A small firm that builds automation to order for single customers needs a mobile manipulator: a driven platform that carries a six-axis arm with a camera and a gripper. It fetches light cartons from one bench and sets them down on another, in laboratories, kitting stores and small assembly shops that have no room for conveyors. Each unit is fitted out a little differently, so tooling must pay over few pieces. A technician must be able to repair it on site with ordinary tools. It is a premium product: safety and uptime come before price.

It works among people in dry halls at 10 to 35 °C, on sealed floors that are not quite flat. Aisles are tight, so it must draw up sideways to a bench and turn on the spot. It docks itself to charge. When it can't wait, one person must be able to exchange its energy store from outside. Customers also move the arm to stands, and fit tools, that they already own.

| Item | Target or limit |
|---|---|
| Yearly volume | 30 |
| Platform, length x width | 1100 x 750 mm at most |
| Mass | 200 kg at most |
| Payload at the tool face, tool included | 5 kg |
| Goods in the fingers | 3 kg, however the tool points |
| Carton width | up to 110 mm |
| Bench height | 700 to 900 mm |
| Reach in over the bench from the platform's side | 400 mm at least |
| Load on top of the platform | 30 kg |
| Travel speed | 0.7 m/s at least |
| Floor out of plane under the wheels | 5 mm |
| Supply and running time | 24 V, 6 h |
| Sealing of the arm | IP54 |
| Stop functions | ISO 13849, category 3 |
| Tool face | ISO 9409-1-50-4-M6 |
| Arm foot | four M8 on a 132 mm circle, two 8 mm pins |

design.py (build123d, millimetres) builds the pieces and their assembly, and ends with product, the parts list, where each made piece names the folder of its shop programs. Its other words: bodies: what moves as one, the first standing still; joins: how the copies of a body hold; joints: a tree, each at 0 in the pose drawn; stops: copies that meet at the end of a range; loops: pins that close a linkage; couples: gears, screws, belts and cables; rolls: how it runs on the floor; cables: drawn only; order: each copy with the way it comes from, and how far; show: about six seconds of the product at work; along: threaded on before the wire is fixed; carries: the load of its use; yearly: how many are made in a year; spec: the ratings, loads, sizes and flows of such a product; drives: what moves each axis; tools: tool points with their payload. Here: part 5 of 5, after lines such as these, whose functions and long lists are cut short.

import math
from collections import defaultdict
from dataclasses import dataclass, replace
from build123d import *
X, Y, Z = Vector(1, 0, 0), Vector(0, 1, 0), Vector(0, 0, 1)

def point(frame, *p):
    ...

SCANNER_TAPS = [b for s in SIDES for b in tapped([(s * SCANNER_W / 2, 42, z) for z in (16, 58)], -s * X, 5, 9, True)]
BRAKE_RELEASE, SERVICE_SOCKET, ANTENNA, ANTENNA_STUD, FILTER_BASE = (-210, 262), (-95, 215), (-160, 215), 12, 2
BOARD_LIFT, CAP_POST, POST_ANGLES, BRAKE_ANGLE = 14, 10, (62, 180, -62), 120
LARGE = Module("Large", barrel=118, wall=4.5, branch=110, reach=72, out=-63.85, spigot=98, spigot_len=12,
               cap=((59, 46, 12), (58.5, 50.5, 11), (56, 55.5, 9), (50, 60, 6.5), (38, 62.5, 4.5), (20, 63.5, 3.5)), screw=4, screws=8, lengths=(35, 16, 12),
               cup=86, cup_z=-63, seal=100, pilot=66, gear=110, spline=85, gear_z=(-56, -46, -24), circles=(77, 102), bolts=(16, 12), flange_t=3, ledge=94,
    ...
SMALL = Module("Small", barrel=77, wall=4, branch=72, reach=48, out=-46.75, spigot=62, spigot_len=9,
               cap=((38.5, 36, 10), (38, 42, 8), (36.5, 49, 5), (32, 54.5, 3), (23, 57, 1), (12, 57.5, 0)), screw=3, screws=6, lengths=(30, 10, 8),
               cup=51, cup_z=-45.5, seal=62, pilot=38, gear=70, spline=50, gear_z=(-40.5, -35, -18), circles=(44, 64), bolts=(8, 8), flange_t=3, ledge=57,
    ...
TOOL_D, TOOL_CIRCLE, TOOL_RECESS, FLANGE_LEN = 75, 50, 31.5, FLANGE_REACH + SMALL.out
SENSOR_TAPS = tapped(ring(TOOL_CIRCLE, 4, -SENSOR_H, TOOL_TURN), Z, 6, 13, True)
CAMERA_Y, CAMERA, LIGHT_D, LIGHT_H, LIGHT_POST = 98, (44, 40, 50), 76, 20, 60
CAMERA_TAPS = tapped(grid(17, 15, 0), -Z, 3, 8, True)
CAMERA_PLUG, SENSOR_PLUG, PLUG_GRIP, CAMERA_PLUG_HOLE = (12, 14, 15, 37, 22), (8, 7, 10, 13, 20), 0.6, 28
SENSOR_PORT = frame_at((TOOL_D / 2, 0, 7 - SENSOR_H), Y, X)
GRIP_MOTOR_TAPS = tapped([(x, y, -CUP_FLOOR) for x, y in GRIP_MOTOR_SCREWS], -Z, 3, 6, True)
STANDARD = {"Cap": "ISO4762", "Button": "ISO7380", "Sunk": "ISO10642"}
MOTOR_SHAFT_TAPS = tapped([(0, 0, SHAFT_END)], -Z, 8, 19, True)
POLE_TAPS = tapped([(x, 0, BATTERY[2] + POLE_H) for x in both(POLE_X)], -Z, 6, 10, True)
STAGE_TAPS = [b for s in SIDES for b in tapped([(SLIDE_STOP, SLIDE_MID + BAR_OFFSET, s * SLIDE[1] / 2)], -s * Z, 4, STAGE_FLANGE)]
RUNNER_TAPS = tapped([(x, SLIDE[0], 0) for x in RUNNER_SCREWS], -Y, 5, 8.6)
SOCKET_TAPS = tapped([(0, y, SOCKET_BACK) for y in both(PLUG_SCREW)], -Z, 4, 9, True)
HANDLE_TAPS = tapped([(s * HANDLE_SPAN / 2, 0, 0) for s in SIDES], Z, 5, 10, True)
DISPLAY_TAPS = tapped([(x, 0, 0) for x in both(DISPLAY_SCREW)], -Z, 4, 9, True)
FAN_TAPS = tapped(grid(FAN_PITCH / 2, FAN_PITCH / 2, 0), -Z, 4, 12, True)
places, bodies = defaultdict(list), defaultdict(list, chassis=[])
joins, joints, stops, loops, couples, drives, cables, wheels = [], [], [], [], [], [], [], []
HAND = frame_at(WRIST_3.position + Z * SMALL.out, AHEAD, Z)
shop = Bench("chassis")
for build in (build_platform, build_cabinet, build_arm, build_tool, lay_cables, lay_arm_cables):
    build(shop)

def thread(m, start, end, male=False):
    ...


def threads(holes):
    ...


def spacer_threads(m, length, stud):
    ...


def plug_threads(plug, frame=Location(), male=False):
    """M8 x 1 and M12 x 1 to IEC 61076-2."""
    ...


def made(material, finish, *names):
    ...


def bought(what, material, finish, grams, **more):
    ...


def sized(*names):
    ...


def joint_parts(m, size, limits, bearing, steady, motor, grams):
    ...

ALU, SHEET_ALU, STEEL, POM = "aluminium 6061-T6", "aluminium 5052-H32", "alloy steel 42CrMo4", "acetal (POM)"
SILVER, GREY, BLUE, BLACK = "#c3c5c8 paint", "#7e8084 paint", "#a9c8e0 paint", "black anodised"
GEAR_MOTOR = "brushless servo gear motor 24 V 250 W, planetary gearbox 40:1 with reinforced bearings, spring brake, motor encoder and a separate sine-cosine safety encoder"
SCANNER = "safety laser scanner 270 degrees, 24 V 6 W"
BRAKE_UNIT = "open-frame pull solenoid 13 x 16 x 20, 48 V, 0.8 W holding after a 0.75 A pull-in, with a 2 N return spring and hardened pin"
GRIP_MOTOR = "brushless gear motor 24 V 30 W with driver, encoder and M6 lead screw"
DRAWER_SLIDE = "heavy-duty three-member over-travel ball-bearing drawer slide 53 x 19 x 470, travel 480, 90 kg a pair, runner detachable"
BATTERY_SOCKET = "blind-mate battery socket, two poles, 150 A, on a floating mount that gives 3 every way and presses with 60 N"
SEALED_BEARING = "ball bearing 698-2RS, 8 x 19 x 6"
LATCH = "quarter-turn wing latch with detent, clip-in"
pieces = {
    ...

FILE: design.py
    **made("stainless steel 303", "stainless steel", "Roller axle", "End disc"),
    **made(SHEET_ALU, SILVER, "Front shell", "Rear shell", "Battery door", "Side cover", "Side panel", "Front panel", "Rear panel", "Service hatch", "Main lid", "Rear lid", "Roof tray"),
    **made(SHEET_ALU, "aluminium", "Drive shelf", "Middle shelf"),
    **made(ALU, SILVER, "Deck", "Roof", "Cabinet floor"),
    **made(ALU, "aluminium", "Hub", "Hub ring", "Cabinet spacer", "Arm plate", "Foot", "Upper arm tube", "Forearm tube", "Tool flange", "Camera plate", "Drive cup", "Fingertip",
           *sized("output flange", "shield", "carrier", "collar", "encoder hub")),
    **made(ALU, BLACK, "Coupling", "Palm", "Outer link", "Inner link", "Finger"),
    **made("aluminium 6063-T6", "aluminium", "Corner post"),
    **made("aluminium A356", GREY, "Elbow", *sized("housing")),
    **made(ALU, "aluminium", "Roller core"),
    **made(STEEL, "steel", *sized("rotor shaft")),
    **made("spring steel", "steel", *sized("brake star")),
    **made("PA12", BLUE, *sized("cap")),
    **made("TPU", "black rubber", "Roller tread"),
    **made("TPU", "#d9dadc plastic", *sized("band")),
    **made("rubber NBR", "black rubber", "Edge band", "Finger pad"),
    **made("foam", "black rubber", *sized("gasket")),
    **made(POM, "white plastic", "Charging block"),
    **made("brass C260", "brass", "Charging strip"),
    **made("phosphor bronze", "bronze", "Yoke"),
    **made("FR4", "green plastic", "Relay board", "Tool board", *sized("joint board")),
    **joint_parts(LARGE, 25, (140, 204, 369), 6805, 6702, "frameless brushless motor 85 x 23, 48 V 540 W, 1.72 N m rated, 3.4 N m peak", (690, 560, 190, 720, 260, 2.1, 2.5, 8, 14)),
    **joint_parts(SMALL, 14, (14, 36, 70), 6803, 6700, "frameless brushless motor 50, 48 V 90 W, 0.25 N m rated, 0.6 N m peak", (230, 150, 45, 125, 40, 1.1, 1.6, 3, 5)),
    "Gear motor": bought(GEAR_MOTOR, STEEL, "black paint", 4100),
    "Gear motor shaft": bought(GEAR_MOTOR, STEEL, "steel", 560, threads=threads(MOTOR_SHAFT_TAPS)),
    "Key": bought("parallel key DIN 6885 B 8 x 7 x 50", "steel C45", "steel", 22),
    "Roller bearing outer": bought(SEALED_BEARING, "bearing steel 100Cr6", "steel", 5), "Roller bearing inner": bought(SEALED_BEARING, "bearing steel 100Cr6", "steel", 2.5),
    "Roller washer": bought("bearing spacer washer 8 x 11 x 1", "stainless steel 304", "stainless steel", 0.35),
    "Pivot bush": bought("flanged sintered bronze bush 12 x 16 x 16", "phosphor bronze", "bronze", 14),
    "Pivot pin": bought("headed pin 12 x 125 with clip groove, hardened and ground", "steel C45", "steel", 120),
    "Pivot shim": bought("pack of shim washers DIN 988 12 x 18", "spring steel", "steel", 1.1),
    "Rail shim": bought("peelable shim washer 5.3 x 15", "stainless steel 304", "stainless steel", 1.8),
    "Pivot clip": bought("circlip DIN 471 12 x 1", "spring steel", "blackened steel", 0.6, flexible=True),
    "Slide rail": bought(DRAWER_SLIDE, "steel DC01", "zinc steel", 600),
    "Slide stage": bought(DRAWER_SLIDE, "steel DC01", "zinc steel", 650, threads=threads(STAGE_TAPS)),
    "Slide runner": bought(DRAWER_SLIDE, "steel DC01", "zinc steel", 600, threads=threads(RUNNER_TAPS)),
    "Battery plug": bought("blind-mate battery plug, two poles, 150 A", "PC V0", "red plastic", 90),
    "Battery socket": bought(BATTERY_SOCKET, "PC V0", "red plastic", 90),
    "Socket mount": bought(BATTERY_SOCKET, "steel DC01", "zinc steel", 70, threads=threads(SOCKET_TAPS)),
    "Socket spring": bought(BATTERY_SOCKET, "spring steel", "steel", 3),
    "Pole cover": bought("rubber battery terminal cover", "rubber EPDM", "black rubber", 4),
    "Pole fuse": bought("battery terminal fuse 125 A in an insulated holder", "PBT-GF30 V0", "red plastic", 70),
    "Safety controller": bought("safety controller 24 V 5 W, PL e, with speed and direction monitor for four encoders, two-channel inputs, monitored reset, contactor feedback, field switching",
                                "PC V0", "yellow plastic", 400),
    "Reset button": bought("push button 22 mm, 24 V, one make contact, with panel clamp", "PA6", "blue plastic", 40),
    "Brake release button": bought("push button 22 mm, 24 V, two make contacts, with panel clamp", "PA6", "black plastic", 45),
    "Service socket": bought("RJ45 panel socket 22 mm with its lead, with panel clamp", "PA6", "black plastic", 30),
    "Antenna": bought("wireless LAN puck antenna 2.4 and 5 GHz, M12 stud, with coaxial lead", "ASA", "black plastic", 45, threads=[thread(12, Z * 0, -Z * ANTENNA_STUD, True)]),
    "Braking chopper": bought("braking chopper for 48 V with its 4 ohm resistor and 4700 uF, cuts in at 51 V, 500 J a stop", ALU, "aluminium", 380),
    "Drive fuse block": bought("fuse block 24 V with cover, four 25 A blade fuses and return bar", "PBT-GF30 V0", "black plastic", 90),
    "Shoulder screw": bought("slotted shoulder screw DIN 923 M4, shoulder 2", "free-cutting steel 11SMnPb30", "zinc steel", 2, threads=[thread(4, Z * 0, -Z * 6, True)]),
    "Fan filter": bought("filter mat 80 x 80 in a frame with clip-on grille", "ABS V0", "black plastic", 20),
    "Splitter": bought("hybrid cable distributor 24 V 4 A, with the trunk and five leads moulded in", "PA6", "black plastic", 35),
    "Tool board spacer": bought("spacer sleeve 2.7 x 5 x 3", "brass C360", "brass", 0.4),
    "Amplifier": bought("CAN servo amplifier 24 V, 15 A rated, 30 A peak, with safe torque off, brake output and brake release input", ALU, "black paint", 280),
    "Computer": bought("fanless computer 24 V 35 W with SSD, CAN, Ethernet, and wireless LAN on a coaxial socket", ALU, "dark grey paint", 1900),
    "Converter": bought("DC converter 24 V to 48 V, 32 A, with enable input", ALU, "aluminium", 2600),
    "Contactor": bought("contactor 24 V 150 A with mirror contact, coil suppressor and return terminals", "PBT-GF30 V0", "black plastic", 320),
    "Fuse box": bought("panel fuse box 24 V 150 A with rear terminals, branch fuses and return bar", "PBT-GF30 V0", "black plastic", 260),
    "Arm controller": bought("arm controller box, 48 V DC input, with safety inputs", "steel DC01", "light grey paint", 15000),
    "Battery": bought("lithium iron phosphate (LiFePO4) battery pack 25.6 V 80 Ah, with BMS for protection and balancing, and thermistors, 100 A lasting, 200 A for 5 s",
                      "ABS", "dark grey plastic", 17000, threads=threads(POLE_TAPS)),
    "Battery strap": bought("webbing lashing strap 25 wide", "fabric", "black fabric", 35),
    "Scanner body": bought(SCANNER, "aluminium A380", "#f0d000 paint", 850, threads=threads(SCANNER_TAPS)),
    "Scanner head": bought(SCANNER, "PC", "black plastic", 230),
    "Scanner plug": bought(SCANNER, "PC", "black plastic", 120),
    "Handle": bought("bow handle, 100 between M5 inserts", "PA6-GF30", "black plastic", 35, threads=threads(HANDLE_TAPS)),
    "Latch housing": bought(LATCH, "PA6-GF30", "black plastic", 12),
    "Latch knob": bought(LATCH, "PA6-GF30", "black plastic", 10),
    "Latch cam": bought(LATCH, "steel DC01", "zinc steel", 16),
    "Stop button": bought("emergency stop button 22 mm, two break contacts, with panel clamp", "PA6", "red plastic", 60),
    "Key switch": bought("key switch 22 mm, 24 V, off, run and release, with panel clamp", "zinc", "chrome", 70),
    "Display": bought("text display 4 x 20, 5 V, with two M4 inserts", "ABS", "black plastic", 70, threads=threads(DISPLAY_TAPS)),
    "Fan": bought("fan 80 x 25, 24 V 2 W", "PBT-GF30", "black plastic", 85, threads=threads(FAN_TAPS)),
    "Gland": bought("elbow cable gland M16 x 1.5", "PA6", "#a4a8ae plastic", 14, threads=[thread(16, Z * 0, -Z * 8, True)]),
    "Scanner gland": {"bought": "GLAND M12"}, "Set screw": {"bought": "ISO4026 M2.5x5"},
    "Gland nut": bought("lock nut M12 x 1.5 for a cable gland", "brass C360", "chrome", 2, threads=[thread(12, Z * 0, Z * 2.8)]),
    "Link bush": bought("sintered bronze bush 5 x 7 x 16", "phosphor bronze", "bronze", 2),
    "Charging diode": bought("ideal diode module 24 V 20 A", ALU, "black paint", 90),
    "Grommet": bought("rubber grommet for a hole of 10", "rubber EPDM", "black rubber", 1),
    "Panel plug": bought("rubber blanking plug for a hole of 8", "rubber EPDM", "black rubber", 1),
    "Cable sleeve": bought("rubber cable grommet sleeve for holes of 28", "rubber EPDM", "black rubber", 10),
    "Clinch nut M4": {"bought": "CLINCH M4"}, "Clinch nut M5": {"bought": "CLINCH M5"}, "Clinch nut M6": {"bought": "CLINCH M6"},
    "Clinch stud": {"bought": "STUD M4x12"}, "Clinch standoff": {"bought": "STANDOFF M3x8"}, "Nut M4": {"bought": "ISO4032 M4"},
    "Foot pin": {"bought": "ISO2338 8x18"}, "Palm pin": {"bought": "ISO2338 5x40"}, "Finger pin": {"bought": "ISO2338 5x30"},
    "Tool pin": {"bought": "ISO2338 6x18"}, "Palm dowel": {"bought": "ISO2338 4x8"},
    "Board spacer": bought("hex spacer M2.5 x 14, male and female", "brass C360", "brass", 1.5, threads=spacer_threads(2.5, BOARD_LIFT, 5)),
    "Cap post": bought("hex spacer M2.5 x 10, male and female", "brass C360", "brass", 1.6, threads=spacer_threads(2.5, CAP_POST, 6)),
    "Light post": bought("hex spacer M4 x 60, male and female", ALU, "aluminium", 7, threads=spacer_threads(4, LIGHT_POST, 8)),
    "Brake solenoid": bought(BRAKE_UNIT, "steel DC01", "zinc steel", 20),
    "Brake pin": bought(BRAKE_UNIT, STEEL, "steel", 4.5),
    "Brake bush": bought("hardened drill bush DIN 179 A 4 x 8", "bearing steel 100Cr6", "steel", 1.6),
    "Motor read head": bought("reflective optical encoder chip AEDR-8710, A, B and index, 3.3 V", "bakelite", "black plastic", 0.03),
    "Joint read head": bought("absolute nonius encoder chip iC-MU, 5 V", "bakelite", "black plastic", 0.07),
    "Tool socket": bought("M8 panel socket, eight poles", "brass C360", "chrome", 6, threads=[thread(8, Z * 0, -Z * 6, True)]),
    "Teach button": bought("mushroom push button M8, 24 V", "PA6", "white plastic", 8, threads=[thread(8, Z * 0, -Z * 6, True)]),
    "Force sensor": bought("six-axis force sensor 300 N, 24 V 2 W, ISO 9409-1-50-4-M6", ALU, "black paint", 300, threads=threads(SENSOR_TAPS) + plug_threads(SENSOR_PLUG, SENSOR_PORT, True)),
    "Camera": bought("industrial camera with lens, 24 V 3 W", ALU, "#1f66e0 paint", 150, threads=threads(CAMERA_TAPS) + plug_threads(CAMERA_PLUG, male=True)),
    "Camera plug": bought("angled cable plug M12 x 1 with a turning nut", "PA6", "#a4a8ae plastic", 14, threads=plug_threads(CAMERA_PLUG)),
    "Sensor plug": bought("angled cable plug M8 x 1 with a turning nut", "PA6", "black plastic", 4, threads=plug_threads(SENSOR_PLUG)),
    "Ring light": bought("LED ring light 24 V 4 W", ALU, "black paint", 90),
    "Grip motor": bought(GRIP_MOTOR, STEEL, "steel", 140, threads=threads(GRIP_MOTOR_TAPS)),
    "Grip screw": bought(GRIP_MOTOR, STEEL, "steel", 12, threads=[thread(6, Z * 2, Z * 38, True)]),
    "Upper arm strap": bought("cable tie with eye, 300 long", "PA6", "#d9dadc plastic", 2, flexible=True),
    "Forearm strap": bought("cable tie with eye, 260 long", "PA6", "#d9dadc plastic", 2, flexible=True),
    "Carton": bought("folding carton with its goods", "card", "#d8bd90 paint", 200, prop=True),
    **{name: {"bought": f"{STANDARD[name.split()[0]]} {name.split()[-1]}", "finish": "zinc steel"} for name in places if " screw M" in name},
}

product = {
    "name": "Mecanum mobile manipulator with a six-axis arm",
    "yearly": 30,
    "pieces": pieces,
    "bodies": bodies,
    "joins": joins,  # the screws of wheels, gear motors, arm and gripper also get thread locker
    "joints": joints,
    "stops": stops,
    "loops": loops,
    "couples": couples,
    "drives": drives,
    "rolls": {"along": [0, -1, 0], "wheels": wheels},  # with unequal wheel speeds it also drives sideways and turns on the spot
    "tools": [{"on": "Tool flange-1", "at": list(point(HAND, 0, 0, -FLANGE_LEN)), "payload_kg": 5}],  # sensor, camera and gripper take up 2 kg of these 5
    # 24 V battery rail, 92 A with all drives at their ratings and 152 A for 2 s: one LiFePO4 pack of 25.6 V 80 Ah with its BMS, a slow 125 A fuse on the plus pole, and 16 mm2 silicone leads by the drawer's plug to the fuse box.
    #   Drawing the drawer makes the robot dead. The charging strips reach the fuse box through the diode and a 15 A fuse, so they are dead off the charger, which gives 12 A up to 28.4 V.
    # 24 V drive rail, 60 A and 120 A for 2 s: a slow 80 A fuse in the fuse box, two 150 A contactors in series, and the drive fuse block, where each amplifier's 2 x 4 mm2 lead has a 25 A fuse of its own.
    #   Each amplifier has an orange lead to its motor and brake, a green one to its encoder, CAN from the computer, and a lead from the safety controller for safe torque off and brake release.
    # 24 V logic rail, 3 A: fuse box to the relay board, whose relay the key pulls in. It feeds computer, display, the converter's enable input and the safety controller, and through that the scanners and contactor coils.
    #   No two sockets of the relay board are alike: JST VH for its supply, Micro-Fit for the computer, and JST PH of 2, 3, 4 and 5 poles for the rest.
    #   The computer's wireless LAN goes by a coaxial lead to the antenna outside the rear panel; the socket beside it takes a laptop or a pendant.
    # 48 V arm rail: 16 mm2 leads to the converter (32 A), then the arm controller, which limits the arm to 13 A. The harness has 1.5 mm2 and two 8.5 A contacts a pole, and the RS-485 pair, all the way to the tool board.
    #   The harness loops through the braking chopper, on the arm's side of the controller's switch. It lives on the rail itself, so it takes up to 650 W at 51 V with the feed open too.
    #   Each joint board drives its stator (orange leads, 1.5 and 0.35 mm2) and its brake solenoid, measures the rail, and carries bulk capacitors, a surge clamp and the read heads of both encoders.
    #   When the feed opens, the boards see the rail sag and brake the arm on its own energy and the 5700 uF of the rail; the pins drop once it stands. A board that dies or resets shorts its windings before its pin is down.
    #   Beside every harness header of the joint and tool boards, a TVS array guards the RS-485 pair.
    #   The tool board is fused at 1 A, and gives the tool socket 24 V 0.5 A, two switched outputs, two switch inputs and two analogue inputs.
    # 24 V tool rail, 2 A: arm controller to the fans, and with Ethernet and RS-485 in the grey tool cable to the splitter, which has a lead each to camera, ring light, force sensor, grip motor and teach button.
    # Stop circuit, ISO 13849 category 3: each stop button and each scanner has two channels of its own to the safety controller, and each wheel's safety encoder a yellow lead.
    #   Emergency stop, by the buttons or a fault: two outputs drop one contactor each, and two open the arm controller's stop input. It latches until the reset button is pressed and let go,
    #     with the channels agreeing and both mirror contacts closed. The scanners have no part in this, so whoever resets may stand in their view.
    #   Protective stop, by a scanner: the wheels ramp down, safe torque off and the brakes follow, and the arm pauses. The contactors stay in, and work goes on by itself 2 s after the field is clear.
    #   The safety controller alone picks the fields, by lines in each scanner's black lead, from the speed and direction that it measures: long toward the way of travel, short under 0.3 m/s.
    #     A wheel too fast for the field is a fault. Each scanner's blue Ethernet lead takes the scans to the computer.
    #   With the key on release the scanners are muted and the speed is watched at 0.1 m/s, so that the platform can be jogged clear; the stop buttons never are muted.
    #   With the torque off, the brake release button, while held, feeds the four wheel brakes from a 3 A fuse ahead of the contactors, so that the platform can be pushed.
    "cables": cables,
    "order": shop.steps,
    "show": [{"move": {"shoulder": -35, "elbow": 45, "wrist 1": -10, "wrist 2": 40}, "seconds": 1.2},
             {"move": {"base": 106, "shoulder": -70, "elbow": 80, "wrist 2": 0, "wrist 3": 109.5}, "seconds": 1.8},
             {"move": {"shoulder": -66.9, "elbow": 93.5, "wrist 1": -26.6}, "seconds": 0.7},
             {"move": {"grip": 5}, "seconds": 0.5},
             {"move": {"roll": 450}, "seconds": 1.1},
             {"move": {"grip": 0}, "seconds": 0.5},
             {"move": {"roll": 0}, "seconds": 1.1},
             {"move": {"shoulder": -70, "elbow": 80, "wrist 1": -10}, "seconds": 0.7},
             {"move": {"base": 0, "shoulder": 0, "elbow": 0, "wrist 1": 0, "wrist 3": 0}, "seconds": 2}],
    "carries": [{"on": ["Roof-1"], "newtons": 300}],
    "spec": {"grams": 200000, "volts": 24, "run_hours": 6, "mates": [["Tool flange-1", "PCD 50"], ["Foot-1", "PCD 132"]]},
}
